Hi, we deliver inside gated housing compounds, and carrying parcels from the gatehouse to the doors eats up our staff's day. I'd like you to design a six-wheeled delivery robot with three lockers, about 100 a year. It carries 30 kg in all: 14, 10 and 6 kg from the largest locker to the smallest. The parcels have a footprint of 380 x 350 mm and are up to 200, 140 and 70 mm high. Residents must be able to take them out from whichever side the robot has parked on.

It shares paths and small lifts with people. Keep it within 700 mm long, 600 wide on the move, 1,300 high and 80 kg empty, and let it turn round inside a 900 mm circle. It should do 1.5 m/s, climb 10° ramps fully loaded and cross 20 mm sills, which it will sometimes hit at full speed. It runs for 6 hours on a 36 V battery. Our charging posts have two level contacts, 195 and 225 mm above the ground. It works in rain and parks in full sun at 35 °C. It needs an emergency stop. If the power fails on a ramp it must stay put, and staff must then be able to roll it away and get the parcels out.

A sheet-metal and machining shop will build it. They have no press tools for sheet, and they can only injection-mould pieces that fit in one hand.

**Design reasoning**

**1. What the ground asks of it**

I size at the limits: 80 kg plus 30 kg is 1,080 N, or 180 N a wheel if shared evenly. A 10° ramp pulls with 187 N, and rolling drag at 2 % adds 22 N. For a 20 mm lip at full speed I estimate 3.2 kN up and 3.0 kN back on one wheel. That blow, not the payload, sizes forks, axles and steering bearings.

**2. Six wheels that all stay down**

Six wheels on a rigid frame would leave some in the air at every sill. A front bogie on each side joins the front and middle wheels, 230 mm apart, and swings ±12°, so they can differ by 48 mm in height. Each rear wheel has its own sprung arm. The bogie pivots midway between its axles, so with the mass over the middle axle every wheel carries a sixth.

The rear spring has 3.5 mm wire, a 26.5 mm mean diameter and 6.5 coils: 81,500 × 3.5⁴ / (8 × 26.5³ × 6.5) = 12.6 N/mm. The full payload lowers the rear wheels' end by 5.5 mm, out of 27 mm of travel at the wheel. Rubber buffers end the travel before the damper does.

**3. Turning in a lift**

Skid steering would save four motors. But dragging four corner wheels sideways takes about 4 × 180 N × 0.7 × 0.23 m = 116 N m, while the six drives give some 50 N m at their rating. So the corner wheels steer ±90°. At about 50° they stand tangent to one circle, the middle wheels stay straight, and the robot spins within 755 mm.

Each steering axis passes through the middle of its tyre. With the axis 50 mm to one side, the lip's 3.0 kN would put 150 N m on the gears. Twisting a tyre on the spot takes about 180 N × 0.7 × 17 mm = 2.1 N m. The gear motor's 2.5 N m through 72:30 teeth gives 6 N m before losses. I rate it at 5 and limit it to 12.

Two 32005 taper roller bearings take the road loads, so these bypass the motor's planetary gear. I estimate 11.7 kN on one bearing, to be tested.

**4. Wheels that drive, and wheels that hold**

A gearless hub motor in each wheel leaves the frame free for the battery. At 3 N m on a 72 mm radius, six give 250 N against the ramp's 209 N. At 230 rpm they run at 1.73 m/s. To lift the front pair over 20 mm the axles need about 345 N, and the other four wheels give 444 N at their 8 N m peak.

Spring-applied brakes of 6 N m sit on the middle and rear wheels and hold 333 N together. The front wheels have none, so their forks stand 10 mm closer to the tyre. A front fork is 8 mm S355, 60 mm wide. The upward blow bends it with 3.2 kN × 38 mm / 581 mm³ = 209 MPa at the cable clip's hole, and with the rearward part I estimate 290 of 355 MPa.

**5. A locker box open on both sides**

Three bays run right through, with a door at each end. The outer skin can't be the structure, because each side has a 481 x 606 mm opening. A carcass of 5052 sheet carries the load: a 3 mm floor stiffened by two square tubes, two bulkheads, three shelves and two side frames. The skin hangs round it with 1.5 mm of clearance.

The side frames stand behind all the door seams, so a blade pushed into a seam meets metal and not the bolt. Below the struts and above the sills the bays are 228, 159 and 80 mm high, by 388 mm across and 424 mm along.

A 25 N gas strut opens each door and is also its stop. A 100 N knock on the open door's edge pulls the strut with 100 × 468 / 87 = 540 N, which sizes its lug and anchor.

**6. Power, heat and a dead robot**

The 36 V, 20 Ah battery lies low in the frame and comes down with its own hatch. Six hours leave 120 W on average. Computer, screen, modem, sensors and fan take about 47 W, with a depth camera at each end. The four brakes take 56 W as they open, and less while they are held. A 70 mm fan blows air through the top bay, past computer and screen.

The stop button drops the contactor and the brakes, while the computer stays on. A service key releases each brake by hand. Behind a locked rear panel, a knob on each lock opens its locker without power.

The charging strips are 14 mm high, so the posts' contacts may sit 7 mm off, against 6.7 mm of sag at the strips under full payload.

**7. Leads that have to turn**

Each corner wheel's lead runs up the hollow steering shaft and hangs free for 290 mm. A 90° turn twists it by 310° a metre, and the cable is rated for 360°. Every wheel, brake, steering and tub lead ends in a sealed plug on the frame's side, so none of them needs the electronics bay opened.

**8. How it is made at 100 a year**

- Frame, carcass, skin and doors: laser-cut 5052, bent on a brake where they need flanges; the skin is rolled and welded. No press tools.
- Belly tub and cowl: vacuum-formed ABS, with draft and rounded edges; openings routed afterwards.
- Screen lid: white ABS sheet, routed.
- Bogies and rear arms: 12 mm 6061 plate, laser-cut, then bored and reamed.
- Gear cases and lids: milled 6061. Drums, rims and hub covers: turned 6061.
- Axles and steering shafts: turned 42CrMo4.
- Wheel caps (600 a year) and steering caps (400): injection-moulded ABS, small enough for the shop.
- Tyres: natural rubber, moulded on their rims.
- Tail lamps, camera mounts, roof housing and fan hood: printed PA12.
- Bought: motors, brakes, bearings, dampers, gas struts, locks, battery, drivers, computer, screen, lidars, cameras and plugs.

**9. Order of assembly and service**

1. Weld the frame; fit sockets, battery straps, cross shafts and the electronics tray.
2. Build the steering units, fix them and the rear dampers to their arms, and slide the arms on.
3. Wire the bay, close it with the deck, then fit the tub from below.
4. Fit brakes and wheels, then the riser beams and cowl.
5. Rivet the carcass on the bench, lower the skin over it and bolt the box on with four M8 bolts.
6. Hang the doors, drop in the hinge rods, fit the roof and lock it from behind the rear panel.
7. Lift in the battery.

A wheel comes off with one plug and one nut, and the battery with eight screws from below.

**10. Check against the brief**

- Size: met with the screen's lid lying flat. 620 long, 540 across the turned tyres, 1,143 high. Left upright, which its hinges allow, the lid reaches 1,113 + 196 = 1,309, 9 over the limit, so it must lie flat before the robot moves off. Nothing ensures that yet: the hinges need a stop at 65°, where it reaches 1,113 + 196 × sin 65° = 1,291.
- Mass, 80 kg: met on paper. The target is 65 kg; my tally of the pieces comes nearer 72.
- Turning circle, 900 mm: met, 755.
- Parcels: sizes met; access from either side met, with a door at both ends of each bay. 30 kg as 14, 10 and 6 kg: to be load-tested.
- Speed, 1.5 m/s: met, 1.73.
- 10° ramp: met on torque, 250 N against 209. Grip in the wet is to be tested.
- 20 mm sills: met on torque. The full-speed blow is to be tested. The rear forks have a lever of 48 mm instead of 38, so the same blow stresses them to 290 × 48 / 38 = 366 MPa, past the 355 of the front forks' steel. How much the rear springs soften it is unknown, so these forks are cut from S500MC, which yields at 500 MPa.
- Holding on a ramp without power: met on brake torque, 333 N against 187. Grip is to be tested.
- Emptying it by hand: met, by the knobs. Rolling it away: met with the wheels straight, by the service key. If the power fails in mid-turn the corner wheels stay turned, and pushing them straight against their gears is to be tested; if staff can't, the steering needs a hand release. On a 10° ramp the freed robot pulls with 187 − 22 = 165 N, so wheel chocks have to come with the key.
- Six hours: to be tested on a real route. Electronics and some 28 W for held brakes leave 45 W, and level driving takes 22 N × 1.5 m/s = 33 W before losses. Ramps and losses have to be worked out first, as they may call for a larger pack.
- Charging posts: heights met, with strips centred at 195 and 225 mm; contact under full payload is to be tested, once the strips sit 3 mm higher: now only 0.3 mm is left for tolerances.
- Rain: to be tested. Sun: I estimate 78 °C at the screen, which is rated for 85; to be tested. But residents touch it, and at 78 °C a finger that lingers is burnt. So a white hinged lid shades it until they lift it, though it then can't be read on the move. The lid takes up some 300 W/m² and sheds about 20 W/m² a kelvin, so I estimate 35 + 300 / 20 = 50 °C for the lid; how warm the screen gets under it is to be tested. Only a hand shuts the lid, and left open in the sun it bares a screen of 78 °C to the next resident. So the screen asks each one to shut it; whether they do is to be tested. A request is no guard, so the hazard stays open until free hinges with the 65° stop replace the friction ones and let the lid fall shut.
- Emergency stop: fitted. The circuit is to be proved on each robot, and the stop on a ramp is to be tested.

Weak spots, of which I accept the last two:

- Braking pitches the body forward and unloads the rear wheels. With only the middle brakes gripping, 167 N is left. That stops 110 kg from 1.73 m/s in 1.0 m on the level, but it is less than the 187 N pull of a 10° ramp, so there the stop depends on the grip left at the rear wheels. The controller therefore takes it down ramps tail first, which presses the braked rear wheels down: if the tyres grip, 333 − 187 = 146 N stops it in 1.1 m. To see its way it has a second depth camera, of 2 W, at the rear. This one is sealed and stands 17 mm out of the skin: a mount like the front one's, 35 mm deep, would catch the rear bulkhead's flange by 7 mm as the skin comes down.
- The three doors of a side share one hinge rod, so changing a door means taking off the roof.
- The belly tub comes off only after the wheels.

The tail-first descent holds up the robot's release, as I still have to prove it on a ramp. So do the lid's hinges, until they are changed.

design.py (build123d, millimetres) builds the pieces and their assembly, and ends with product, the parts list, where each made piece names the folder of its shop programs. Its other words: bodies: what moves as one, the first standing still; joins: how the copies of a body hold; joints: a tree, each at 0 in the pose drawn; stops: copies that meet at the end of a range; loops: pins that close a linkage; couples: gears, screws, belts and cables; rolls: how it runs on the floor; springs: their two ends; cables: drawn only; order: each copy with the way it comes from, and how far; show: about six seconds of the product at work; along: threaded on before the wire is fixed; carries: the load of its use; yearly: how many are made in a year; spec: the ratings, loads, sizes and flows of such a product; drives: what moves each axis; tools: tool points with their payload; tolerances: datums, sizes and fits that matter, by piece. Part 1 of 5:

FILE: design.py
"""Six-wheeled delivery robot with three lockers. The front is -Y, its left side +X, the floor z = 0."""
import functools
import math

from build123d import *


# Axes
TRACK, MID_TRACK, AXLE_Y, WHEEL_R = 196, 208, 230, 72  # half tracks
PIVOT_Y, PIVOT_Z = 115, 190
STEER_RANGE, STEER_STOP, BOGIE_RANGE, ARM_DROOP, ARM_BUMP, DOOR_RANGE, BOLT_STROKE = 90, 95, 12, 2.5, 10, 100, 8

# Chassis covers
WALL, EDGE_R = 2.5, 6
BELT_HALF, BELT_FRONT, BELT_REAR, BELT_R, BELT_BOW = 254, -310, 300, 40, 2100
BELLY_Z, SKIRT_Z, CREASE_Z, DECK_Z, RISER_Z = 95, 166, 290, 323, 401
BELLY_HALF, BELLY_LEAN, BELLY_KNEE, BELLY_CHINE, BELLY_R, ARCH_R = 138, 15, 106, 35, 24, 10
TUB_DRAFT, SEAM = 1, 0.6
LEAN, REAR_LEAN, CHEEK_LEAN = 16, 3, 8
CHEEK_X, CHEEK_Y, CHEEK_R, PROW_HALF, PROW_Y = 200, -120, 14, 36, -188
WELL_IN, WELL_LIP, WELL_R, WELL_TOP, REAR_ARCH = 132.5, 5.2, 10, 172, (160, 232, 194)
TUB_RIM_Z, TUB_RIM_T, TUB_RIM_GAP, SPIGOT_GAP, TUB_RIM_IN, TUB_RIM_WAIST = 285, 10, 0.2, 0.6, (241, 276), (221, 135)  # its opening passes the steering units
SLOT_Y, SLOT_Z, SLOT_R, LAMP_RIM, LAMP_WALL, LAMP_PROUD = 201, 351, 23, 4.5, 2, 1
SONAR_Z, SONAR_FRONT, SONAR_SIDE, SONAR_HOLE, SONAR_FACE, PROBE_D = 272, (62, 184), 100, 25, 28, 16
SONAR_REAR = 120
LIDAR_Y, LIDAR_D, LIDAR_H, LIDAR_HOLE, LIDAR_PITCH = 235, 56, 51, 60, 43
STRIP_Z, STRIP_PITCH, STRIP_SCREWS, STRIP_T, STRIP_BLOCK_T = 210, 30, 90, 4, 5

# Wheel, along its axle from the middle of the tyre, outboard positive
TYRE_HALF, TYRE_BORE, TYRE_SHOULDER, TYRE_CROWN = 25, 106, 11, 3.5
TREAD_COUNT, TREAD_DEPTH, TREAD_GROOVE, TREAD_ROW, TREAD_WRAP = 20, 3, 3.4, 11, 13
RIM_BORE, RIM_FACE, RIM_SEAT, RIM_FLANGE, CAP_TOP, CAP_WALL = 100, 29, 15, 18, 44, 2
ROTOR_D, HUB_PCD, DRUM_FACE, COVER_T, COVER_BOSS = 82, 91, -19, 3, 40
HUB_BEARINGS, FORK_FACE, FRONT_FACE, AXLE_D, AXLE_THREAD, AXLE_FLATS, AXLE_END, AXLE_BORE = (-24, 16), 44, 34, 15, 14, 12, 11, 6.5
LEAD_HOLE_Z, LEAD_HOLE_D, LEAD_HOLE_LEAN, LEAD_D, WHEEL_LEAD_D, BRAKE_LEAD_D = -14, 6, 60, 4.5, 5.5, 3
SLEEVE_D, SLEEVE_FOOT, SLEEVE_SHANK = 20, (30, 9), (23, 21)  # under the seal; the middle sleeve's steps, by diameter and height over the bogie
BRAKE_D, BRAKE_PCD, BRAKE_T, BRAKE_DISC, BRAKE_HEX, HEX_END, RELEASE_Z = 84, 62, 21, (-30, -26), 36, -24, -35.5
SOCKET_D, SOCKET_HEAD, SOCKET_NOSE, WHEEL_PLUG, WHEEL_PLUG_TAIL = 11.5, 2, (8, 4), (12, 9), 12  # the socket passes the axle's nut
HOOK_TIP, HOOK_CREST, HOOK_CATCH, HOOK_RELEASE, HOOK_W, DRUM_BOSS, CAP_STOP_D, PRY_NOTCH = 20.5, 22.3, 0.4, 35, 6, 30, 32, (4, 8)
STATOR_BORE, STATOR_GRIP, STATOR_Z, COLLAR_D, BOND_GAP = 19, 0.04, -3, 21, 0.06  # H7/s6 against a collar; the rotor is bonded

# Steering unit, about its axis, with heights above the floor
FORK_T, FORK_W, FORK_FOOT, FRONT_FOOT, FORK_BEND, FORK_DROP, FORK_Z, FORK_PCD, FORK_PILOT = 8, 60, 82, 54, 18, 44, 151, 40, 20
LEAD_CLIP_Z, BRAKE_LEAD_AT = 122, (20, 18)
FLANGE_D, FLANGE_TOP, SHAFT_TOP, SHAFT_D, SHAFT_BORE, SEAL_LAND, SHAFT_NECK, LEAD_SLOT, LEAD_SLOT_TOP = 50, 170, 261, 25, 13, 30, 17, 10, 168
MAGNET, MAGNET_Z = (20, 35, 4), 235.7  # 0.4 under the angle sensor
CASE_Z, CASE_FLOOR, CASE_TOP, CASE_HALF, LID_TOP, LID_BOSS = 171, 196, 208, 42, 216, 222
STEER_BEARINGS, STEER_SEAT, STEER_W, CUP_W, CUP_LIP, LID_BOSS_D = (194, 210), 47, 15, 11.5, 41, 54  # two 32005, whose cups stand back to back at these heights
MODULE, GEAR_TEETH, PINION_TEETH, BACKLASH, GEAR_Z, GEAR_W, KEY_W, KEY_L = 1, 72, 30, 0.08, 197, 10, 6, 12
MOTOR_Y = MODULE * (GEAR_TEETH + PINION_TEETH) / 2
MOTOR_D, MOTOR_L, MOTOR_PCD, MOTOR_PILOT, MOTOR_SHAFT, PINION_Z, SET_SCREW_Z = 36, 84, 28, 22, 8, 189.5, 193
MOTOR_KEY, MOTOR_KEY_TOP, MOTOR_WAY = 3, 5.2, 12  # DIN 6885, 3 x 3
MOTOR_RING, MOTOR_GROOVE = (33, 1), (1.5, 0.78)  # an O-ring outside the motor's screws, squeezed by 22 %
STOP_R, STOP_PIN_HOLE, STOP_GROOVE, STOP_FLOOR, LID_SINK, MOTOR_SINK = 30, 4.975, 6, 192, 5.2, 3.3
LID_SCREWS = [(33, -33), (-33, -33), (26, 47), (-26, 47)]
LID_DOWELS, DOWEL_D, DOWEL_DEPTHS = [(35, 27), (-35, 27)], 6, (7.5, 5, 10)  # in the case's top, in the lid, and in the case's sides
CASE_BOLTS, CASE_DOWELS = [(-28, 178), (0, 178), (36, 178), (36, 200)], [(-28, 190), (36, 189)]  # y, z in each side face
DOWEL_POSITION = 0.02  # diameter of the zone for each dowel hole's axis
BOARD_POSTS = [(29, 20), (-29, 20), (-27, -23), (27, -23)]
BOARD_T, BOARD_Z, STEER_BOARD, STEER_CAP_TOP, MOTOR_PLUG_Y, BUS_PLUG_Y = 1.6, 241, (72, 62, -5), 259, 21, -29
CAP_SEAL, CAP_GROMMET_D, SEAL_H, FOAM_T, FOAM_SET = 26, 8, 7, 2, 1.4

# Suspension
ARM_T, HORN_Z, BUFFER_Y, BUFFER_X, BUFFER_D, BUFFER_H = 12, 92, 70, 148, 25, 15
ARM_OUT = TRACK - CASE_HALF
ARM_IN = ARM_OUT - ARM_T
PIVOT_D, PIVOT_BUSH, PIVOT_PCD, PIVOT_PILOT, PIVOT_FLANGE, HUB_FLANGE, HUB_IN, HUB_OUT, PIVOT_END = 20, 23, 44, 32, 56, 6, 110, 160, 168
CLIP_X = HUB_OUT + 2.7
DAMPER_X, DAMPER_Y, DAMPER_LOW, DAMPER_HIGH, DAMPER_EYE, DAMPER_BORE, DAMPER_FOOT, DAMPER_PIN = 121, 212, 184, 282, 17, 10, 12.5, 30
SPRING_WIRE, SPRING_D, SPRING_COILS, SPRING_SEAT, SPRING_PRELOAD = 3.5, 30, 6.5, 14, 9
SPRING_FITTED = DAMPER_HIGH - DAMPER_LOW - 2 * SPRING_SEAT

# Frame and electrics
FRAME_T, FRAME_HALF, FRAME_Y, FRAME_TOP, FRAME_FLANGE, PAN_TOP, DECK_Y = 3, 100, 262, 300, 162, 296.5, 268
OUTRIGGER_W, DECK_SEAL, SIDE_POSTS, END_POSTS = 24, (8, 5.5), (228, 60), (148, 283)
HATCH, HATCH_R, PAN_WINDOW, HATCH_Y = (186, 424), 10, (142, 396), (-190, -60, 60, 190)
PAN_Z, DECK_TOP = BELLY_Z + WALL, FRAME_TOP + FRAME_T
BELLY_SCREWS = [(x, y) for x in (-70, 70) for y in (-225, 225)]
DECK_SCREWS = [(x, y) for x in (-130, 130) for y in (-245, 245)]
DRIVE_AT, STEERING_AT, MIDDLE_AT, TUB_AT = (235, 153), (247, 180), (0, 258), (0, 186)  # y, z of the sockets in each side of the frame
WALL_THREAD, WALL_TAIL, WALL_FLANGE, WALL_NOSE, WALL_PLUG, WALL_PLUG_AXIS, WALL_PLUG_TAIL = 16, 15, (20, 4), (12, 8), (15, 23), 20, (11, 18)
BEAM_T, BEAM_HALF, BEAM_Y, BEAM_FLANGE, BEAM_FOOT_X, BOX_BOLT_X, COWL_SCREW_X = 3, 190, 85, 33, 130, 175, 60
BEAM_TOP = RISER_Z - WALL
BATTERY, STRAP_Y, STRAP_X, STRAP_T, STRAP_W, STRAP_PAD = (140, 360, 72), 160, 83, 1.5, 30, 2
BATTERY_PITCH, PACK_PLUG, PACK_SOCKET, PACK_SOCKET_PITCH, PACK_SOCKET_FLANGE = (100, 300), (44, 12, 15), (54, 22, 22), 68, 3
TRAY, TRAY_Z, TRAY_T, MOUNT_H, TRAY_NOTCH = (180, 500), 202, 2, 15, (84, 51)
TRAY_TOP = TRAY_Z + TRAY_T
DRIVER, DRIVER_Y, DRIVER_PITCH = (150, 96, 31), (-200, -100, 0), 130
POWER_BOARD, POWER_Y, POWER_PITCH, STANDOFF_H = (150, 104), 106, (140, 94), 8
CONTACTOR_AT, CONVERTER_AT, FUSE_AT, UNIT_PITCH = (-62, 208), (45, 208), (0, 68), 56
DECK_HOLES, TRUNK_AT, GROMMET_D = [(50, 150), (0, -175), (0, 150)], (50, 268), 25
LAMP_COUPLING, LAMP_COUPLING_AT, TRUNK_COUPLING, TRUNK_COUPLING_Z = (30, 10, 8), (95, 125), (20, 60), 560

# Box
BOX_HALF, BOX_FRONT, BOX_REAR, BOX_R, BOX_BOW, BOX_TOP, APRON_Z, SKIN_T = 215, -300, 290, 22, 1900, 1100, 361, 1.5
OPENING_Y, SHELF_TOPS, OPENING_TOP, SILL_Y, SILL_W, ROOF_EDGE = 240, (408, 686, 889, 1013), 1014, -95, 20, 1.5
OPENING_FRONT = -241  # the doors' heels swing 1.2 clear of it
WINDOW, WINDOW_Z, LENS_D, LENS_PITCH, LIGHT, LIGHT_AT = (122, 24), 1038, 9, 26, (44, 5), (-99, 1050)
CHIN_T, CHIN_SEAM = 5, 1
GLASS, GLASS_Y, GLASS_T, ROOF_T = (310, 364), 102, 3, 4
HOUSING_W, HOUSING_FRONT, HOUSING_TAIL, HOUSING_KNEE, HOUSING_PEAK, HOUSING_REAR = 44, 146, 11, 217, (240, 42), 281
FLOOR_T, SHELF_T, SIDE_T, RAIL, RAIL_WALL = 3, 1.5, 2, 20, 2
FLOOR_Z, ROOF_Z, CHIN_TOP = SHELF_TOPS[0] - FLOOR_T, BOX_TOP - ROOF_T, APRON_Z - CHIN_SEAM
BAY_HALF, BAY_Y, BAY_FLANGE, SIDE_Y, RING_Z = 194, 242, 20, 264, 1091
RIVET_Y, SHELF_RIVETS, SIDE_RIVETS, FOOT_RIVETS, SHELF_DROP = 254, (-150, -50, 50, 150), (430, 640, 850, 1030), (-140, 140), 11
CHIN_POSTS, CHIN_HOLE, CHIN_SPOTS = FLOOR_Z - CHIN_TOP, 4, [(-150, -215), (150, -215), (0, -278)]
HINGE_X, HINGE_Y, HINGE_D, DOOR_DEPTH, DOOR_HEEL, DOOR_END, LINER_T = 207.5, -230, 5, 15, 8.5, 238.5, 1
DOOR_SPANS = [(low + 1, high - 3) for low, high in zip(SHELF_TOPS, SHELF_TOPS[1:])]
GASKET_T, GASKET_W, GASKET_Y = 6, 10, (-223, 232)
BOLT_X, BOLT_W, LOCK_PITCH, LOCK_CASE, LOCK_PLATE, LOCK_NOSE, LOCK_PLUG_AT = 181, 8, 40, (14, 28, 38), (18, 48, 2), -25, 9
CATCH_Y, CATCH_FOOT, TONGUE_W, FITTING_T = 214, 20, 30, 2
LUG_W, LUG_Y, TAB_W, TAB_Y = 24, HINGE_Y + 4.5, 20, (-120, 0, 120, 210)
STRUT_ANCHOR, STRUT_ARM, STRUT_DROP, STRUT_STROKE, STRUT_PIN, STRUT_FORK, STRUT_FOOT = (14, 60), (41, 100), 24, 160, 4, 8, (-190, -70)
ANCHOR_LEGS, ANCHOR_FOOT = ((40, 24), (100, 100)), 22  # y and width of each leg
SKIN_GAP, SKIN_FOOT, SKIN_BRACKET, BRACKET_W, BRACKET_Y = 1.5, (9, 15.5), (18, 26), 20, 150  # to the screw and to the end
PANEL_OPENING, PANEL_Z, PANEL_LAP, PANEL_PITCH, PANEL_LOCK_AT, PANEL_CAM = (320, 480), 750, 22, (344, 230), 220, 28
LOCK_HOLE, LOCK_FLATS, BAR_X, BAR_DEPTH, BAR_FOOT, BAR_PLAY, BAR_HOOK, TAMPER, TAMPER_X = 16.2, 13.7, 136, 18, 16, 0.5, (12, 4.5), (28, 7, 7), 80
ROOF_STUDS, ROOF_SCREWS = [(s * x, y) for s in (-1, 1) for x, y in ((70, -271), (187, -200), (187, 0), (187, 200), (70, 271))], [(-100, 272), (100, 272)]
STUD_BASE, STUD_NECK, STUD_HEAD, KEYHOLE, ROOF_SLIDE, ROOF_HOLE = 16, 5, 12, (13, 7), 10, 6  # the roof has 1 each way to grow as it warms
FAN, FAN_T, FAN_PITCH, FAN_BORE, FAN_HUB, HOOD, HOOD_WALL = 70, 15, 61.5, 67, 32, (76, 70, 20), 2
VENT_W, VENT_PITCH, OUTLET_L, OUTLETS = 4, 6, 110, [(x, y) for x in (-80, 80) for y in (-274, -284)]
SCREEN, SCREEN_Y, HOUSING_SCREWS, ROOF_LEAD_Y, ROOF_LEAD_D = (280, 176, 9), 30, (170, 262), 225, 10
COMPUTER_AT, MODEM_AT, LOCK_BOARD_AT, LOCK_BOARD, LOCK_BOARD_PITCH = (-90, 20), (-90, 160), (95, 120), (110, 80), (100, 70)
BUTTON_Z, STOP_X, POWER_X, SPEAKER_X, CAMERA_PITCH = 1050, 130, -130, -60, 45
REAR_CAMERA, REAR_CAMERA_AT, REAR_CAMERA_HOLE, REAR_SUNK = (124, 29, 27), (-70, 449), (125, 30, 10.5), 10  # stands out no farther than the charging strips
SCREEN_LID, SCREEN_HINGE, SCREEN_GAP = (302, 186), (110, -72), 10  # a fingertip goes under the lid

# Sockets, on each board or unit from its middle
COMPUTER, MODEM, CONVERTER, FUSE = (130, 110, 50), (90, 70, 25), (74, 74, 32), (26, 68, 22)
POWER_PLUGS = {**{f"{side} {name}": (s * 64, y) for side, s in (("left", 1), ("right", -1)) for name, y in (("front steering", -32), ("middle brake", -16), ("lamp", 0), ("rear brake", 16), ("rear steering", 32))},
               "contactor": (-44, 42), "dock": (-16, 42), "converter": (12, 42), "battery": (42, 42), "drivers": (46, -44), "front lidar": (24, -44), "rear lidar": (8, -44), "sonars": (-8, -44), "trunk": (-32, -44)}
LOCK_PLUGS = {**{f"lock {k + 1}": (35 - 14 * k, 32) for k in range(6)}, "trunk": (-46, 0), "stop": (47, 12), "power": (47, -12), "computer": (-28, -33),
              "fan": (-7, -33), "right light": (10, -33), "left light": (26, -33), "tamper": (39, -33)}
DRIVER_PLUGS = {"left": (67, -36), "right": (-67, -36), "plus in": (-53, 36), "plus out": (-53, 24), "minus in": (53, 36), "minus out": (53, 24), "bus in": (43, -16), "bus out": (43, -28)}
PACK_PLUGS, PACK_PLUG_Z, CONTACTOR_STUDS, COIL_PLUG_Y, CONVERTER_PLUG = {"plus": (15, -1), "minus": (20, 1), "service": (-20, 1)}, 16, (10, -10), -27, (31, -18)
COMPUTER_PLUGS = {"modem": (-20, 1, 13), "speaker": (30, 1, 37), "roof camera": (50, 1, 25), "rear camera": (-18, 1, 37), "lock board": (20, 0, 37), "screen": (-20, 0, 32), "depth camera": (30, -1, 25)}  # along the face, face, height
ANTENNA_PLUGS, MODEM_PLUG_Z = (-15, 0, 15), 13

BASE, HANG = (Align.CENTER, Align.CENTER, Align.MIN), (Align.CENTER, Align.CENTER, Align.MAX)
PITCH = {3: 0.5, 4: 0.7, 5: 0.8, 6: 1, 8: 1.25}
CLEAR = {3: 3.4, 4: 4.5, 5: 5.5, 6: 6.6, 8: 9}
CLINCH = {3: (4.2, 6.3, 1.5), 4: (5.4, 7.9, 2), 6: (8.7, 11, 4), 8: (10.5, 12.7, 5.5)}  # hole, body, height
RIVET_HOLE, PLUG_H, POST_D = 4.1, 4, 7.1
SEAT_GRIP, SEAT_FLOAT = 0.02, 0.2  # bearing seats are N7, and one of each hub's pair is deeper, so that the cover never clamps the balls


def sin(angle):
    return math.sin(math.radians(angle))


def cos(angle):
    return math.cos(math.radians(angle))


def tan(angle):
    return math.tan(math.radians(angle))


def polar(r, angle, x=0, y=0):
    return x + r * cos(angle), y + r * sin(angle)


def circle_of(pcd, count, start=0):
    return [polar(pcd / 2, start + 360 * k / count) for k in range(count)]


def corners(width, length, x=0, y=0):
    return [(x + i * width / 2, y + j * length / 2) for i in (-1, 1) for j in (-1, 1)]


def profile(*points):
    """Half section of a turned piece as (radius, z); a third number chamfers that corner."""
    out = []
    for before, point, after in zip([points[-1], *points], points, [*points[1:], points[0]]):
        here = Vector(point[:2])
        out += [tuple(here + (Vector(p[:2]) - here).normalized() * point[2])[:2] for p in (before, after)] if point[2:] else [point]
    return [(round(r, 4), round(z, 4)) for r, z in out]


def half_section(points):
    with BuildSketch(Plane.XZ) as sketch:
        with BuildLine():
            Polyline(points, close=True)
        make_face()
    return sketch.sketch


def turned(*points):
    with BuildPart() as piece:
        revolve(half_section(profile(*points)), Axis.Z)
    return piece.part


def ring(bore, outside, z0, z1):
    return turned((bore / 2, z0), (outside / 2, z0), (outside / 2, z1), (bore / 2, z1))


def tap_drill(size):
    return round(size - PITCH[size] + 0.05 * (size == 8), 2)


def holes(d, depth, spots, plane=Plane.XY):
    """Feature: holes that run against the plane's normal."""
    with Locations(plane), Locations(*spots):
        Cylinder(d / 2, depth, align=HANG, mode=Mode.SUBTRACT)


def tapped(size, depth, spots, plane=Plane.XY):
    """Feature: blind threads, drilled three pitches deeper."""
    holes(size, depth, spots, plane)
    holes(tap_drill(size), depth + 3 * PITCH[size], spots, plane)


def under(z):
    """The plane of an underside at height z; its y is the piece's -y."""
    return Plane((0, 0, z), x_dir=(1, 0, 0), z_dir=(0, 0, -1))


def flipped(spots):
    return [(x, -y) for x, y in spots]


def bend_section(t, r, height):
    """Section of a right-angle bend that starts at the origin and rises to height."""
    with BuildSketch() as sketch:
        with Locations((0, r + t)):
            Circle(r + t)
            Circle(r, mode=Mode.SUBTRACT)
        Rectangle(r + t, r + t, align=Align.MIN, mode=Mode.INTERSECT)
        with Locations((r, r + t)):
            Rectangle(t, height - r - t, align=Align.MIN)
    return sketch.sketch


def flange(edge, outward, t, height, width, r=None, up=(0, 0, 1)):
    """Feature: a flange bent up from the sheet's edge; edge is the middle of that edge, on the face away from the bend."""
    extrude(Plane(edge, x_dir=outward, z_dir=Vector(outward).cross(Vector(up))) * bend_section(t, r or t, height), width / 2, both=True)


def plan(half, front, rear, r, bow):
    """Plan with a bowed front and round corners."""
    with BuildSketch() as sketch:
        with BuildLine():
            side = front + bow - math.sqrt(bow**2 - half**2)
            ThreePointArc((-half, side), (0, front), (half, side))
            Polyline((half, side), (half, rear), (-half, rear), (-half, side))
        make_face()
        fillet(sketch.vertices(), r)
    return sketch.sketch


def creases(part):
    """Edges at which two faces meet at an angle."""
    beside = {}
    for face in part.faces():
        for edge in face.edges():
            beside.setdefault(edge, []).append(face)
    return [e for e, two in beside.items() if len(two) == 2 and two[0].normal_at(e @ 0.5).get_angle(two[1].normal_at(e @ 0.5)) > 5]


# Chassis covers
def belt_plan(inset, rear_inset, r):
    return plan(BELT_HALF - inset, BELT_FRONT + inset, BELT_REAR - rear_inset, r, BELT_BOW - inset)


@functools.cache
def tub_body(wall=0, top=CREASE_Z):
    """Skirt and belly as a solid; with wall, the room inside."""
    inset = wall - (top - CREASE_Z) * tan(TUB_DRAFT)
    with BuildPart() as tub:
        extrude(Pos(0, 0, top) * belt_plan(inset, inset, BELT_R - inset), top - BELLY_Z - wall, dir=(0, 0, -1))
        draft(tub.faces().filter_by(lambda f: abs(f.normal_at().Z) < 0.5), Plane.XY.offset(top), -TUB_DRAFT)
        fillet(tub.edges().group_by(Axis.Z)[0], BELLY_R - wall)
        with BuildSketch(Plane.XZ) as wells:
            knee = (BELLY_HALF - (SKIRT_Z - BELLY_KNEE) * tan(BELLY_LEAN), BELLY_KNEE)
            foot = polar(-70, BELLY_CHINE, *knee)
            Polygon((BELLY_HALF, SKIRT_Z), knee, foot, (300, foot[1]), (300, SKIRT_Z), align=None)
            fillet(wells.vertices().sort_by_distance((BELLY_HALF, SKIRT_Z))[0], ARCH_R)
            fillet(wells.vertices().sort_by_distance(knee)[0], BELLY_R + EDGE_R)
            if wall:
                offset(amount=wall)
            mirror(about=Plane.YZ)
        extrude(amount=400, both=True, mode=Mode.SUBTRACT)
        fillet([e for e in creases(tub.part) if e.center().Z < top - 1], EDGE_R - wall)
    return tub.part


def on_skirt(x, y, heading, z):
    """The outside of the skirt below a point of the crease, facing that heading."""
    out = Vector(*polar(1, heading))
    return Plane(Vector(x, y, z) - out * (CREASE_Z - z) * tan(TUB_DRAFT), x_dir=polar(1, heading + 90), z_dir=out * cos(TUB_DRAFT) - Vector(0, 0, sin(TUB_DRAFT)))


def front_port(x):
    turn = math.degrees(math.asin(x / BELT_BOW))
    return on_skirt(x, BELT_FRONT + BELT_BOW * (1 - cos(turn)), turn - 90, SONAR_Z)


PORTS = [*(front_port(s * x) for s in (1, -1) for x in SONAR_FRONT),
         *(on_skirt(s * BELT_HALF, y, 90 - 90 * s, SONAR_Z) for s in (1, -1) for y in (-SONAR_SIDE, SONAR_SIDE)),
         *(on_skirt(s * SONAR_REAR, BELT_REAR, 90, SONAR_Z) for s in (1, -1))]
DOCK = on_skirt(0, BELT_REAR, 90, STRIP_Z)
DOCK_SCREWS = corners(STRIP_SCREWS, STRIP_PITCH)


def well_outline():
    """Runs out to the skirt's rolled edge."""
    inset = WELL_LIP + (CREASE_Z - SKIRT_Z) * tan(TUB_DRAFT)
    with BuildSketch() as sketch:
        add(belt_plan(inset, inset, BELT_R - inset))
        Rectangle(2 * WELL_IN, 800, mode=Mode.SUBTRACT)
        fillet(sketch.vertices().filter_by(lambda v: abs(v.X) < WELL_IN + 1), WELL_R)
    return sketch.sketch


def rear_arches():
    """Where the rear forks swing as the arms rise; seen from behind."""
    inner, outer, top = REAR_ARCH
    with BuildSketch() as sketch:
        with Locations((0, top)), GridLocations(inner + outer, 0, 2, 1):
            RectangleRounded(outer - inner, top - SKIRT_Z + 2 * WELL_R, WELL_R, align=(Align.CENTER, Align.MAX))
    return sketch.sketch


def hatch_opening():
    with BuildSketch() as sketch:
        RectangleRounded(HATCH[0] + 3, HATCH[1] + 3, HATCH_R + 1.5)
    return sketch.sketch


def make_belly_tub():
    with BuildPart() as tub:
        add(tub_body(0, CREASE_Z - SEAM))
        add(tub_body(WALL, CREASE_Z + 1), mode=Mode.SUBTRACT)
        extrude(Pos(0, 0, BELLY_Z) * well_outline(), WELL_TOP - BELLY_Z, mode=Mode.SUBTRACT)
        extrude(Plane.XZ.offset(-BELT_REAR) * rear_arches(), BELT_R, mode=Mode.SUBTRACT)
        with BuildSketch(Plane.XY.offset(BELLY_Z)):
            add(hatch_opening())
        extrude(amount=WALL, mode=Mode.SUBTRACT)
        for port in PORTS:
            with Locations(port.offset(1)):
                CounterSinkHole(SONAR_HOLE / 2, SONAR_FACE / 2 + 1.1, 8, counter_sink_angle=90)
        holes(CLEAR[4], 8, DOCK_SCREWS, DOCK.offset(2))
        holes(CLEAR[4], 8, BELLY_SCREWS, under(BELLY_Z))
    return tub.part


RIM_POSTS, REBATE_Z = corners(*(2 * at for at in SIDE_POSTS)) + corners(*(2 * at for at in END_POSTS)), CREASE_Z - SEAM


def spigot_plan():
    rise = TUB_RIM_Z + TUB_RIM_T - CREASE_Z
    return belt_plan(WALL / cos(LEAN) + rise * tan(LEAN) + SPIGOT_GAP, WALL + rise * tan(REAR_LEAN) + SPIGOT_GAP, BELT_R - WALL - SPIGOT_GAP)


def make_tub_rim():
    """Bonded into the tub's edge and screwed to the deck; its spigot stands inside the cowl, and so keeps the seam in line: 50 N on the edge move it by 0.6."""
    inset, (x, y), (waist, length) = WALL + TUB_RIM_GAP, TUB_RIM_IN, TUB_RIM_WAIST
    with BuildPart() as rim:
        extrude(belt_plan(inset, inset, BELT_R - inset), REBATE_Z - TUB_RIM_Z, dir=(0, 0, 1))
        extrude(spigot_plan(), TUB_RIM_T, dir=(0, 0, 1))
        with BuildSketch() as opening:
            side = [(x, -y), (x, waist - x - length), (waist, -length), (waist, length), (x, x - waist + length), (x, y)]
            Polygon(*side, *[(-x, y) for x, y in side[::-1]], align=None)
            fillet(opening.vertices(), 12)
        extrude(amount=TUB_RIM_T, mode=Mode.SUBTRACT)
        holes(CLEAR[5], TUB_RIM_T, RIM_POSTS, Plane.XY.offset(TUB_RIM_T))
    return rim.part


@functools.cache
def cowl_flanks(wall=0, low=CREASE_Z):
    """The leaning band, run on up past the riser."""
    with BuildPart() as flanks:
        for z in (low, RISER_Z + 10):
            rise = z - CREASE_Z
            with BuildSketch(Plane.XY.offset(z)):
                add(belt_plan(rise * tan(LEAN) + wall / cos(LEAN), rise * tan(REAR_LEAN) + wall, BELT_R - wall - rise * tan(LEAN) * 0.4))
        loft(ruled=True)
    return flanks.part


@functools.cache
def cowl_body(wall=0, low=CREASE_Z):
    """Band, deck and riser with its V-shaped prow as a solid; with wall, the room inside."""
    deck, inset = Plane.XY.offset(DECK_Z - wall), wall / cos(CHEEK_LEAN) - wall * tan(CHEEK_LEAN)
    with BuildPart() as riser:
        with BuildSketch(deck) as foot:
            side = [(PROW_HALF, PROW_Y), (CHEEK_X, CHEEK_Y), (300, CHEEK_Y), (300, 400)]
            Polygon(*side, *[(-x, y) for x, y in side[::-1]], align=None)
            fillet(foot.vertices().filter_by(lambda v: abs(v.X) <= CHEEK_X + 1), BELT_R)
            if wall:
                offset(amount=-inset)
        extrude(amount=RISER_Z - DECK_Z)
        draft(riser.faces().filter_by(lambda f: abs(f.normal_at().Z) < 0.5 and f.center().Y < 0), deck, CHEEK_LEAN)
        fillet(riser.edges().group_by(Axis.Z)[-1].filter_by(lambda e: e.center().Y < 0), CHEEK_R - wall)
        with Locations(deck):
            Box(600 - 2 * inset, 900, 60, align=HANG)
        fillet(riser.edges().filter_by(lambda e: abs(e.center().Z - deck.origin.Z) < 0.01 and PROW_Y - 5 < e.center().Y < CHEEK_Y + 5 and abs(e.center().X) < 290), CHEEK_R + wall)
    with BuildPart() as cowl:
        add(cowl_flanks(wall, low))
        add(riser.part, mode=Mode.INTERSECT)
        fillet([e for e in creases(cowl.part) if e.center().Z > low + 1], EDGE_R - 1.5 - wall)
    return cowl.part


def slot_section(r):
    with BuildSketch(Plane.YZ) as sketch:
        with Locations((SLOT_Y + 100, SLOT_Z)):
            SlotCenterToCenter(200, 2 * r)
    return sketch.sketch


BOX_BOLTS, COWL_SCREWS, SPACER_D = corners(2 * BOX_BOLT_X, 2 * BEAM_Y), corners(2 * COWL_SCREW_X, 2 * BEAM_Y), 20
TRUNK_HOLE = 32


def make_cowl():
    with BuildPart() as cowl:
        add(cowl_body())
        add(cowl_body(WALL, CREASE_Z - 1), mode=Mode.SUBTRACT)
        extrude(slot_section(SLOT_R), 300, both=True, mode=Mode.SUBTRACT)
        holes(LIDAR_HOLE, 10, [(0, -LIDAR_Y)], Plane.XY.offset(DECK_Z + 5))
        holes(SPACER_D + 2, 5, BOX_BOLTS, Plane.XY.offset(RISER_Z + 1))
        holes(CLEAR[4], 5, COWL_SCREWS, Plane.XY.offset(RISER_Z + 1))
        holes(TRUNK_HOLE, 5, [TRUNK_AT], Plane.XY.offset(RISER_Z + 1))
    return cowl.part


@functools.cache
def make_left_tail_lamp():
    """Half of the rear slot's translucent lining; its thick rim is the loop that lights up."""
    with BuildPart() as relief:
        add(cowl_flanks(10))
        extrude(slot_section(SLOT_R - LAMP_RIM + LAMP_WALL), 300, both=True, mode=Mode.SUBTRACT)
    with BuildPart() as lamp:
        extrude(Pos(0.1, 0, 0) * slot_section(SLOT_R - 0.15), 300, dir=(1, 0, 0))
        add(cowl_flanks(-LAMP_PROUD), mode=Mode.INTERSECT)
        extrude(slot_section(SLOT_R - LAMP_RIM), 310, both=True, mode=Mode.SUBTRACT)
        add(relief.part, mode=Mode.SUBTRACT)
        holes(LIDAR_HOLE, SLOT_R + 1, [(0, LIDAR_Y)], Plane.XY.offset(SLOT_Z))
    return lamp.part


def make_right_tail_lamp():
    with BuildPart() as lamp:
        add(mirror(make_left_tail_lamp(), Plane.YZ, mode=Mode.PRIVATE))
    return lamp.part


BEZEL = profile((PROBE_D / 2, -14), (SONAR_HOLE / 2 - 0.1, -14, 0.5), (SONAR_HOLE / 2 - 0.1, (SONAR_HOLE - SONAR_FACE) / 2 - 0.1), (SONAR_FACE / 2, 0), (SONAR_FACE / 2 - 1, 0), (PROBE_D / 2, -4))


def make_sonar_bezel():
    """A conical dimple, sunk flush into the skirt."""
    with BuildPart() as bezel:
        revolve(half_section(BEZEL), Axis.Z)
    return bezel.part


def make_dock_block():
    with BuildPart() as block:
        with BuildSketch():
            RectangleRounded(STRIP_SCREWS + 50, STRIP_PITCH + 26, 8)
            with Locations(*DOCK_SCREWS):
                Circle(CLEAR[4] / 2, mode=Mode.SUBTRACT)
        extrude(amount=STRIP_BLOCK_T)
    return block.part


def make_charging_strip():
    with BuildPart() as strip:
        with BuildSketch():
            SlotOverall(STRIP_SCREWS + 36, 14)
        extrude(amount=STRIP_T)
        with Locations((0, 0, STRIP_T)), GridLocations(STRIP_SCREWS, 0, 2, 1):
            CounterSinkHole(CLEAR[4] / 2, 4.5, counter_sink_angle=90)
    return strip.part


# Wheel
def tyre_section(inset=0):
    with BuildSketch(Plane.XZ) as sketch:
        with BuildLine():
            crown, side = WHEEL_R - inset, TYRE_HALF - inset / 2
            ThreePointArc((crown - TYRE_CROWN, -side), (crown, 0), (crown - TYRE_CROWN, side))
            Polyline((crown - TYRE_CROWN, side), (TYRE_BORE / 2, side), (TYRE_BORE / 2, -side), (crown - TYRE_CROWN, -side))
        make_face()
        fillet(sketch.vertices().group_by(Axis.X)[-1], TYRE_SHOULDER - inset / 2)
    return sketch.sketch


def tread_section(bands, shallower):
    with BuildSketch() as sketch:
        for z0, z1 in bands:
            with Locations((WHEEL_R - TREAD_WRAP, z0)):
                Rectangle(TREAD_WRAP + 3, z1 - z0, align=Align.MIN)
        add(Plane.XZ.to_local_coords(tyre_section(TREAD_DEPTH - shallower)), mode=Mode.SUBTRACT)
    return Plane.XZ * sketch.sketch


def make_tyre():
    """Four rows of tread blocks, each half a pitch on from its neighbour; the outer ones wrap round the shoulders."""
    with BuildPart() as tyre:
        revolve(tyre_section(), Axis.Z)
        revolve(tread_section([(z - TREAD_GROOVE / 2, z + TREAD_GROOVE / 2) for z in (-TREAD_ROW, 0, TREAD_ROW)], 0), Axis.Z, mode=Mode.SUBTRACT)
        for start, rows in ((4.5, [(-30, -TREAD_ROW), (0, TREAD_ROW)]), (4.5 + 180 / TREAD_COUNT, [(-TREAD_ROW, 0), (TREAD_ROW, 30)])):
            groove = extrude(tread_section(rows, 0.3), TREAD_GROOVE / 2 + 0.3, both=True, mode=Mode.PRIVATE)
            with PolarLocations(0, TREAD_COUNT, start):
                add(groove, mode=Mode.SUBTRACT)
    return tyre.part


SNAP_GROOVE = (RIM_BORE + 1.2, HOOK_TIP + 0.2, HOOK_CREST + 0.6)
RIM = profile((RIM_BORE / 2, -TYRE_HALF, 0.5), (TYRE_BORE / 2, -TYRE_HALF), (TYRE_BORE / 2, RIM_FACE, 0.5), (RIM_BORE / 2, RIM_FACE, 0.5),
              (RIM_BORE / 2, SNAP_GROOVE[2]), (SNAP_GROOVE[0] / 2, SNAP_GROOVE[2]), (SNAP_GROOVE[0] / 2, SNAP_GROOVE[1]), (RIM_BORE / 2, SNAP_GROOVE[1]),
              (RIM_BORE / 2, RIM_FLANGE), (ROTOR_D / 2, RIM_FLANGE), (ROTOR_D / 2, RIM_SEAT, 0.3), (RIM_BORE / 2, RIM_SEAT))
RIM_SCREWS, COVER_SCREWS = circle_of(HUB_PCD, 6), circle_of(HUB_PCD, 6, 30)


def make_rim():
    with BuildPart() as rim:
        revolve(half_section(RIM), Axis.Z)
        holes(CLEAR[4], 4, RIM_SCREWS, Plane.XY.offset(RIM_FLANGE))
    return rim.part


CAP_R = RIM_BORE / 2 - 0.1


def dome_section(r, top, low):
    with BuildSketch(Plane.XZ) as sketch:
        with BuildLine():
            rise = top - RIM_FACE
            RadiusArc((0, top), (r, RIM_FACE), (r**2 + rise**2) / (2 * rise))
            Polyline((r, RIM_FACE), (r, low), (0, low), (0, top))
        make_face()
    return sketch.sketch


HOOK_R, HOOK_NECK = RIM_BORE / 2 + HOOK_CATCH, CAP_R + 0.07
HOOK = [(CAP_R - 1.2, HOOK_TIP), (CAP_R - 0.1, HOOK_TIP), (HOOK_R, HOOK_CREST - 0.3), (HOOK_R, HOOK_CREST), (HOOK_NECK, HOOK_CREST + (HOOK_R - HOOK_NECK) / tan(HOOK_RELEASE)),
        (CAP_R, RIM_FACE - 1), (CAP_R - 1.3, RIM_FACE - 1)]


def cap_hook():
    return revolve(Rot(0, 0, -HOOK_W / 2) * half_section(HOOK), Axis.Z, HOOK_W, mode=Mode.PRIVATE)


def cap_room():
    """The cap's hollow, round the ring that seats it."""
    r = CAP_STOP_D / 2
    with BuildSketch() as room:
        add(Plane.XZ.to_local_coords(dome_section(CAP_R - 2.5, CAP_TOP - CAP_WALL, RIM_FACE - 2)))
        Polygon((r - 1.3, DRUM_BOSS), (r, DRUM_BOSS), (r + 0.15, CAP_TOP), (r - 1.45, CAP_TOP), align=None, mode=Mode.SUBTRACT)
    return Plane.XZ * room.sketch


def pry_notch():
    with BuildPart() as notch:
        with Locations((CAP_R, 0, RIM_FACE - 1)):
            Box(*PRY_NOTCH, 3, align=BASE)
    return notch.part


def make_wheel_cap():
    """Seats on the drum's boss at any angle, with its hooks above the rim's screws; a screwdriver in the notch lifts it."""
    with BuildPart() as cap:
        revolve(dome_section(CAP_R, CAP_TOP, RIM_FACE - 1), Axis.Z)
        revolve(cap_room(), Axis.Z, mode=Mode.SUBTRACT)
        add(pry_notch(), mode=Mode.SUBTRACT)
        hook = cap_hook()
        with PolarLocations(0, 6, 30):
            add(hook)
    return cap.part


HUB_SEAT_R, DRUM_SEAT = (32 - SEAT_GRIP) / 2, HUB_BEARINGS[1] + 9 + SEAT_FLOAT
DRUM = profile((ROTOR_D / 2, DRUM_FACE, 0.6), (RIM_BORE / 2 - 0.2, DRUM_FACE, 0.3), (RIM_BORE / 2 - 0.2, RIM_SEAT, 0.5), (ROTOR_D / 2 - 0.03, RIM_SEAT),
               (ROTOR_D / 2 - 0.03, RIM_FLANGE, 0.5), (20, RIM_FLANGE), (20, DRUM_BOSS, 1), (0, DRUM_BOSS), (0, 27), (13, 27), (13, DRUM_SEAT),
               (HUB_SEAT_R, DRUM_SEAT), (HUB_SEAT_R, RIM_SEAT, 0.5), (37, RIM_SEAT), (37, 12), (ROTOR_D / 2, 12))


def make_drum():
    with BuildPart() as drum:
        revolve(half_section(DRUM), Axis.Z)
        tapped(4, 8.5, RIM_SCREWS, Plane.XY.offset(RIM_SEAT))
        tapped(3, 8, COVER_SCREWS, under(DRUM_FACE))
    return drum.part


COVER_IN, COVER_END, O_GROOVE = HUB_BEARINGS[0] + 9, -31.5, (79.6, -18, -16)
HUB_COVER = profile((15, COVER_END, 0.5), (COVER_BOSS / 2, COVER_END, 0.5), (COVER_BOSS / 2, DRUM_FACE - COVER_T), (RIM_BORE / 2 - 0.5, DRUM_FACE - COVER_T, 0.3),
                    (RIM_BORE / 2 - 0.5, DRUM_FACE), (ROTOR_D / 2 - 0.02, DRUM_FACE), (ROTOR_D / 2 - 0.02, O_GROOVE[1]), (O_GROOVE[0] / 2, O_GROOVE[1]),
                    (O_GROOVE[0] / 2, O_GROOVE[2]), (ROTOR_D / 2 - 0.02, O_GROOVE[2]), (ROTOR_D / 2 - 0.02, COVER_IN, 0.3), (HUB_SEAT_R, COVER_IN, 0.5),
                    (HUB_SEAT_R, HUB_BEARINGS[0]), (15, HUB_BEARINGS[0]))


def hexagon(flats):
    with BuildSketch() as sketch:
        RegularPolygon(flats / 2, 6, major_radius=False)
    return sketch.sketch


def make_hub_cover():
    """The brake's disc floats on the six flats of its boss."""
    with BuildPart() as cover:
        revolve(half_section(HUB_COVER), Axis.Z)
        with BuildSketch(Plane.XY.offset(COVER_END)):
            Circle(COVER_BOSS)
            add(hexagon(BRAKE_HEX), mode=Mode.SUBTRACT)
        extrude(amount=HEX_END - COVER_END, mode=Mode.SUBTRACT)
        holes(CLEAR[3], COVER_T, COVER_SCREWS, Plane.XY.offset(DRUM_FACE))
    return cover.part


MID_FACE, BRAKE_HOLES = MID_TRACK - ARM_OUT, circle_of(BRAKE_PCD, 2, 90)
LEAD_HOLE = Plane((0, 0, LEAD_HOLE_Z), x_dir=(0, 1, 0), z_dir=(-sin(LEAD_HOLE_LEAN), 0, cos(LEAD_HOLE_LEAN)))
FRONT_AXLE, CORNER_AXLE, MID_AXLE = (FRONT_FACE, FORK_T), (FORK_FACE, FORK_T), (MID_FACE, ARM_T)  # distance to the bracket, and its thickness


def axle_profile(face, thickness):
    end, top, seat = -face - thickness - AXLE_END, HUB_BEARINGS[1] + 9, (STATOR_BORE + STATOR_GRIP) / 2
    return profile((AXLE_BORE / 2, end, 0.5), (AXLE_THREAD / 2, end, 1), (AXLE_THREAD / 2, 0.5 - face), (AXLE_D / 2, 1.5 - face), (AXLE_D / 2, COVER_IN), (COLLAR_D / 2, COVER_IN, 0.8),
                   (COLLAR_D / 2, STATOR_Z), (seat, STATOR_Z), (seat, HUB_BEARINGS[1], 0.5), (AXLE_D / 2, HUB_BEARINGS[1]), (AXLE_D / 2, top, 0.5), (0, top), (0, LEAD_HOLE_Z + 3),
                   (AXLE_BORE / 2, LEAD_HOLE_Z + 3))


def axle(face, thickness):
    with BuildPart() as piece:
        revolve(half_section(axle_profile(face, thickness)), Axis.Z)
        with Locations((0, 0, 0.5 - face)), GridLocations(0, AXLE_FLATS + 4, 1, 2):
            Box(20, 4, 40, align=HANG, mode=Mode.SUBTRACT)
        holes(LEAD_HOLE_D, 19, [(0, 0)], LEAD_HOLE.offset(19))
    return piece.part


def make_front_axle():
    return axle(*FRONT_AXLE)


def make_corner_axle():
    return axle(*CORNER_AXLE)


def make_middle_axle():
    return axle(*MID_AXLE)


def sleeve_profile(face, *steps):
    outside, start = [], -face
    for d, height in steps:
        outside += [(d / 2, start), (d / 2, height - face, 0.5)]
        start = height - face
    heel, *outside = *outside, (SLEEVE_D / 2, start), (SLEEVE_D / 2, HUB_BEARINGS[0], 0.8)
    return profile((AXLE_D / 2 + 0.05, -face, 0.3), (*heel, 0.3), *outside, (AXLE_D / 2 + 0.05, HUB_BEARINGS[0]))


MID_SLEEVE = sleeve_profile(MID_FACE, SLEEVE_FOOT, SLEEVE_SHANK)


def make_front_sleeve():
    return turned(*sleeve_profile(FRONT_FACE))


def make_corner_sleeve():
    return turned(*sleeve_profile(FORK_FACE))


def make_middle_sleeve():
    """Its foot lies behind the brake, and spreads the long axle's moment over the bogie."""
    return turned(*MID_SLEEVE)


def axle_hole():
    """For an M14 axle with upright flats."""
    with BuildSketch() as sketch:
        Circle(AXLE_THREAD / 2 + 0.15)
        Rectangle(AXLE_FLATS + 0.25, 20, mode=Mode.INTERSECT)
        fillet(sketch.vertices().filter_by(lambda v: abs(v.Y) > 1), 2.1)
    return sketch.sketch


# Steering unit
FORK_SCREWS = [polar(FORK_PCD / 2, side + turn) for side in (90, 270) for turn in (-30, 0, 30)]
FRONT_LEG, FORK_LEG = [Plane((-face - FORK_T, 0, WHEEL_R), x_dir=(0, 1, 0), z_dir=(1, 0, 0)) for face in (FRONT_FACE, FORK_FACE)]


def fork(back, foot):
    """A 7 of plate; back is the outside of its leg."""
    top, knee = FORK_Z + FORK_T, back.origin.X + FORK_T + FORK_BEND
    with BuildPart() as piece:
        with BuildSketch(Plane.XY.offset(FORK_Z)):
            Circle(FORK_W / 2 - 0.01)
            Rectangle(FORK_W, FORK_W, align=(Align.MAX, Align.CENTER), mode=Mode.SUBTRACT)
            Rectangle(-knee, FORK_W, align=(Align.MAX, Align.CENTER))
            Circle(FORK_PILOT / 2, mode=Mode.SUBTRACT)
        extrude(amount=FORK_T)
        flange((knee, 0, top), (-1, 0, 0), FORK_T, FORK_DROP, FORK_W, FORK_BEND, (0, 0, -1))
        with BuildSketch(back) as leg:
            Polygon((-FORK_W / 2, top - FORK_DROP - WHEEL_R), (-foot / 2, -17), (foot / 2, -17), (FORK_W / 2, top - FORK_DROP - WHEEL_R), align=None)
            fillet(leg.vertices().group_by(Axis.Y)[0], 14)
            add(axle_hole(), mode=Mode.SUBTRACT)
        extrude(amount=FORK_T)
        holes(CLEAR[5], FORK_T, FORK_SCREWS, Plane.XY.offset(top))
        holes(CLEAR[5], FORK_T, [(0, LEAD_CLIP_Z - WHEEL_R)], back.offset(FORK_T))
    return piece.part


def make_front_fork():
    """Stands close to its tyre. A lip of 20 at 1.7 m/s, 3.2 kN up and 3.0 kN back, stresses it to 290 of 355 MPa."""
    return fork(FRONT_LEG, FRONT_FOOT)


def make_fork():
    """The rear one, with room and holes for a brake. Its longer lever brings the same blow to 366 of 500 MPa."""
    with BuildPart() as piece:
        add(fork(FORK_LEG, FORK_FOOT))
        for d, spots in ((CLEAR[4], circle_of(BRAKE_PCD, 2)), (CLEAR[6], [BRAKE_LEAD_AT])):
            holes(d, FORK_T, spots, FORK_LEG.offset(FORK_T))
    return piece.part


FLANGE_Z, CONE_Z, NUT_Z = FORK_Z + FORK_T, STEER_BEARINGS[0] - STEER_W, STEER_BEARINGS[1] + STEER_W
KEY_Z, SHAFT_K6, MAGNET_SEAT = GEAR_Z - 1.5, SHAFT_D + 0.01, MAGNET[0] / 2 - 0.02
STEERING_SHAFT = profile((SHAFT_BORE / 2, FLANGE_Z - 3, 0.5), (FORK_PILOT / 2 - 0.05, FLANGE_Z - 3, 0.5), (FORK_PILOT / 2 - 0.05, FLANGE_Z), (FLANGE_D / 2, FLANGE_Z, 0.3), (FLANGE_D / 2, FLANGE_TOP, 0.5),
                         (SEAL_LAND / 2, FLANGE_TOP), (SEAL_LAND / 2, CONE_Z, 0.4), (SHAFT_K6 / 2, CONE_Z), (SHAFT_K6 / 2, STEER_BEARINGS[0]),
                         (SHAFT_D / 2 - 0.01, STEER_BEARINGS[0] + 0.5), (SHAFT_D / 2 - 0.01, MAGNET_Z, 1), (MAGNET_SEAT, MAGNET_Z), (MAGNET_SEAT, MAGNET_Z + MAGNET[2], 0.3),
                         (SHAFT_NECK / 2, MAGNET_Z + MAGNET[2]), (SHAFT_NECK / 2, SHAFT_TOP, 0.8), (SHAFT_BORE / 2, SHAFT_TOP, 0.8))
KEY_SEAT = Plane((0, SHAFT_D / 2 - 3.5, KEY_Z + KEY_L / 2), x_dir=(0, 0, 1), z_dir=(0, 1, 0))

def make_steering_shaft():
    """Its neck runs out through a seal in the cap, so the bore with its leads lies outside the board's room, and drains."""
    with BuildPart() as shaft:
        revolve(half_section(STEERING_SHAFT), Axis.Z)
        with Locations((0, 0, LEAD_SLOT_TOP)):
            Box(FLANGE_D + 2, LEAD_SLOT, 20, align=HANG, mode=Mode.SUBTRACT)
        with BuildSketch(KEY_SEAT):
            SlotOverall(KEY_L, KEY_W)
        extrude(amount=5, mode=Mode.SUBTRACT)
        holes(5, FLANGE_TOP - FLANGE_Z, FORK_SCREWS, Plane.XY.offset(FLANGE_TOP))
    return shaft.part


def teeth(count):
    """Involute spur gear, 20 degrees, with a tooth on +X."""
    pitch = MODULE * count / 2
    base, root, tip = pitch * cos(20), pitch - 1.25 * MODULE, pitch + MODULE
    involute = lambda r: math.degrees(math.sqrt(max((r / base) ** 2 - 1, 0)) - math.acos(min(base / r, 1)))
    half = lambda r: 90 / count - math.degrees(BACKLASH / 2 / pitch) + involute(pitch) - involute(r)
    with BuildSketch() as sketch:
        with BuildLine():
            for k in range(count):
                turn, step = 360 * k / count, 360 / count
                ThreePointArc(*(polar(r, turn - half(r)) for r in (root, pitch, tip)))
                Line(polar(tip, turn - half(tip)), polar(tip, turn + half(tip)))
                ThreePointArc(*(polar(r, turn + half(r)) for r in (tip, pitch, root)))
                Line(polar(root, turn + half(root)), polar(root, turn + step - half(root)))
        make_face()
    return sketch.sketch


GEAR_TIP, PINION_TIP, KEYWAY_TO = MODULE * (GEAR_TEETH / 2 + 1), MODULE * (PINION_TEETH / 2 + 1), SHAFT_D / 2 + 2.8
GEAR_HUB_TOP = STEER_BEARINGS[1] - 0.3  # clear of the upper cone, so that the ring nut sets the bearings' play
GEAR = profile((SHAFT_D / 2, STEER_BEARINGS[0], 0.4), (16.5, STEER_BEARINGS[0]), (16.5, GEAR_Z), (GEAR_TIP, GEAR_Z), (GEAR_TIP, GEAR_Z + GEAR_W),
               (16.5, GEAR_Z + GEAR_W), (16.5, GEAR_HUB_TOP), (SHAFT_D / 2, GEAR_HUB_TOP, 0.4))
PINION = profile((MOTOR_SHAFT / 2, PINION_Z), (10, PINION_Z, 0.3), (10, GEAR_Z - 0.5), (PINION_TIP, GEAR_Z - 0.5), (PINION_TIP, GEAR_Z + GEAR_W + 0.5), (MOTOR_SHAFT / 2, GEAR_Z + GEAR_W + 0.5))
SET_SCREW_AT = Plane((10, 0, SET_SCREW_Z), x_dir=(0, 1, 0), z_dir=(1, 0, 0))


def make_steering_gear():
    with BuildPart() as gear:
        revolve(half_section(GEAR), Axis.Z)
        extrude(Pos(0, 0, CASE_Z) * teeth(GEAR_TEETH), 60, dir=(0, 0, 1), mode=Mode.INTERSECT)
        with Locations((0, 0, GEAR_Z)):
            Box(KEY_W, KEYWAY_TO, 40, align=(Align.CENTER, Align.MIN, Align.CENTER), mode=Mode.SUBTRACT)
        holes(STOP_PIN_HOLE, GEAR_W, [(0, -STOP_R)], Plane.XY.offset(GEAR_Z + GEAR_W))
    return gear.part


def make_pinion():
    with BuildPart() as pinion:
        revolve(half_section(PINION), Axis.Z)
        extrude(Pos(0, 0, CASE_Z) * teeth(PINION_TEETH), 60, dir=(0, 0, 1), mode=Mode.INTERSECT)
        with Locations((0, 0, GEAR_Z)):
            Box(MOTOR_KEY_TOP + 0.2, MOTOR_KEY, 40, align=(Align.MIN, Align.CENTER, Align.CENTER), mode=Mode.SUBTRACT)
        holes(4, 8, [(0, 0)], SET_SCREW_AT)
    return pinion.part


def case_outline():
    with BuildSketch() as sketch:
        side = [(CASE_HALF, -CASE_HALF), (CASE_HALF, CASE_HALF + 3), (14, MOTOR_Y + 22)]
        Polygon(*side, *[(-x, y) for x, y in side[::-1]], align=None)
        fillet(sketch.vertices(), 9)
    return sketch.sketch


def gear_room():
    with BuildSketch() as sketch:
        Circle(GEAR_TIP + 1)
        with Locations((0, MOTOR_Y)):
            Circle(PINION_TIP + 1.5)
        fillet(sketch.vertices().filter_by(lambda v: 1 < abs(v.X) < PINION_TIP and v.Y > 1), 2)
    return sketch.sketch


STOP_ARC = [polar(STOP_R, -90 + k * (STEER_STOP - 1)) for k in (-1, 0, 1)]
CASE_SIDES = [Plane((s * CASE_HALF, 0, 0), x_dir=(0, s, 0), z_dir=(s, 0, 0)) for s in (1, -1)]
PINION_ROOM = 24


def dowelled(depth, spots, plane):
    """Feature: blind dowel holes, drilled a little deeper than they are reamed."""
    holes(DOWEL_D, depth, spots, plane)
    holes(DOWEL_D - 0.2, depth + 1, spots, plane)


def make_gear_case():
    top = Plane.XY.offset(CASE_TOP)
    with BuildPart() as case:
        extrude(Pos(0, 0, CASE_Z) * case_outline(), CASE_TOP - CASE_Z)
        extrude(Pos(0, 0, CASE_FLOOR) * gear_room(), CASE_TOP - CASE_FLOOR, mode=Mode.SUBTRACT)
        holes(STEER_SEAT - SEAT_GRIP, STEER_BEARINGS[0] - CASE_Z, [(0, 0)], under(CASE_Z))
        holes(CUP_LIP, CASE_TOP - CASE_Z, [(0, 0)], top)
        holes(PINION_ROOM, CASE_TOP - PINION_Z + 1.5, [(0, MOTOR_Y)], top)
        with BuildSketch(Plane.XY.offset(STOP_FLOOR)):
            SlotArc(Edge.make_three_point_arc(*STOP_ARC), STOP_GROOVE)
        extrude(amount=CASE_FLOOR - STOP_FLOOR, mode=Mode.SUBTRACT)
        tapped(5, 10.5, LID_SCREWS, top)
        dowelled(DOWEL_DEPTHS[0], LID_DOWELS, top)
        for s, side in zip((1, -1), CASE_SIDES):
            tapped(6, 10, [(s * y, z) for y, z in CASE_BOLTS], side)
            dowelled(DOWEL_DEPTHS[2], [(s * y, z) for y, z in CASE_DOWELS], side)
    return case.part


MOTOR_SCREWS = [(x, y + MOTOR_Y) for x, y in circle_of(MOTOR_PCD, 4, 45)]
LID_SINK_D, MOTOR_SINK_D, MOTOR_RECESS = 9.5, 6, 2.5


def motor_groove():
    with BuildSketch() as sketch, Locations((0, MOTOR_Y)):
        Circle((sum(MOTOR_RING) + MOTOR_GROOVE[0]) / 2)
        Circle((sum(MOTOR_RING) - MOTOR_GROOVE[0]) / 2, mode=Mode.SUBTRACT)
    return sketch.sketch


def make_gear_lid():
    """Bedded on the case in flange sealant, over a gear room that is packed with grease."""
    top, low = Plane.XY.offset(LID_TOP), under(CASE_TOP)
    with BuildPart() as lid:
        extrude(Pos(0, 0, CASE_TOP) * case_outline(), LID_TOP - CASE_TOP)
        with Locations(top):
            Cylinder(LID_BOSS_D / 2, LID_BOSS - LID_TOP, align=BASE)
        holes(STEER_SEAT - SEAT_GRIP, LID_BOSS - STEER_BEARINGS[1], [(0, 0)], Plane.XY.offset(LID_BOSS))
        holes(CUP_LIP, LID_BOSS - CASE_TOP, [(0, 0)], low)
        extrude(top * motor_groove(), -MOTOR_GROOVE[1], mode=Mode.SUBTRACT)
        holes(MOTOR_PILOT, MOTOR_RECESS, [(0, MOTOR_Y)], top)
        holes(MOTOR_WAY, 10, [(0, MOTOR_Y)], top)
        holes(CLEAR[3], 10, MOTOR_SCREWS, top)
        holes(MOTOR_SINK_D, MOTOR_SINK, flipped(MOTOR_SCREWS), low)
        holes(CLEAR[5], 10, LID_SCREWS, top)
        holes(LID_SINK_D, LID_SINK, LID_SCREWS, top)
        dowelled(DOWEL_DEPTHS[1], flipped(LID_DOWELS), low)
        holes(3, 10, BOARD_POSTS, top)
    return lid.part


CAP_FOOT, CAP_GROMMETS = LID_TOP + FOAM_SET, [(0, MOTOR_PLUG_Y), (0, BUS_PLUG_Y)]


def cap_outline(inset):
    with BuildSketch() as sketch, Locations((0, STEER_BOARD[2] + 0.5)):
        RectangleRounded(STEER_BOARD[0] + 7 - 2 * inset, STEER_BOARD[1] + 9 - 2 * inset, 8 - inset)
    return sketch.sketch


def cap_body(wall=0):
    """The steering cap as a solid; with wall, the room inside."""
    with BuildPart() as body:
        extrude(Pos(0, 0, CAP_FOOT) * cap_outline(wall), STEER_CAP_TOP - CAP_FOOT - wall, taper=1)
        fillet(body.edges().group_by(Axis.Z)[-1], 3 - wall)
    return body.part


def cap_openings():
    with BuildSketch(Plane.XY.offset(STEER_CAP_TOP)) as sketch:
        Circle(SHAFT_NECK / 2 + 2)
        with Locations(*CAP_GROMMETS):
            Circle(CAP_GROMMET_D / 2)
    return sketch.sketch


def seal_seat():
    """Its draft squeezes the seal's rubber case a little more toward the floor."""
    with BuildPart() as seat, Locations((0, 0, STEER_CAP_TOP)):
        Cone(CAP_SEAL / 2 - SEAL_H * tan(0.6), CAP_SEAL / 2, SEAL_H, align=HANG)
    return seat.part


def make_steering_cap():
    with BuildPart() as cap:
        add(cap_body())
        add(cap_body(CAP_WALL), mode=Mode.SUBTRACT)
        with Locations((0, 0, BOARD_Z + BOARD_T)), Locations(*BOARD_POSTS):
            Cone(3.2, 3.5, STEER_CAP_TOP - BOARD_Z - BOARD_T - 1, align=BASE)
            Cone(2, CLEAR[3] / 2, STEER_CAP_TOP - BOARD_Z - BOARD_T, align=BASE, mode=Mode.SUBTRACT)
        with Locations((0, 0, STEER_CAP_TOP - 1)):
            Cone(CAP_SEAL / 2 + 1.8, CAP_SEAL / 2 + 2, SEAL_H + 0.5, align=HANG)
        add(seal_seat(), mode=Mode.SUBTRACT)
        extrude(cap_openings(), -10, mode=Mode.SUBTRACT)
    return cap.part


def make_cap_gasket():
    with BuildPart() as gasket:
        with BuildSketch():
            add(cap_outline(-1))
            add(cap_outline(CAP_WALL + 1), mode=Mode.SUBTRACT)
        extrude(amount=FOAM_T)
    return gasket.part


def board(size, screws, middle=0, bore=0):
    with BuildPart() as piece:
        with BuildSketch():
            with Locations((0, middle)):
                RectangleRounded(*size, 5)
            with Locations(*screws):
                Circle(1.6, mode=Mode.SUBTRACT)
            if bore:
                Circle(bore / 2, mode=Mode.SUBTRACT)
        extrude(amount=BOARD_T)
    return piece.part


def make_steering_board():
    return board(STEER_BOARD[:2], BOARD_POSTS, STEER_BOARD[2], SHAFT_NECK + 1.5)


def make_power_board():
    return board(POWER_BOARD, corners(*POWER_PITCH))


def make_lock_board():
    return board(LOCK_BOARD, corners(*LOCK_BOARD_PITCH))
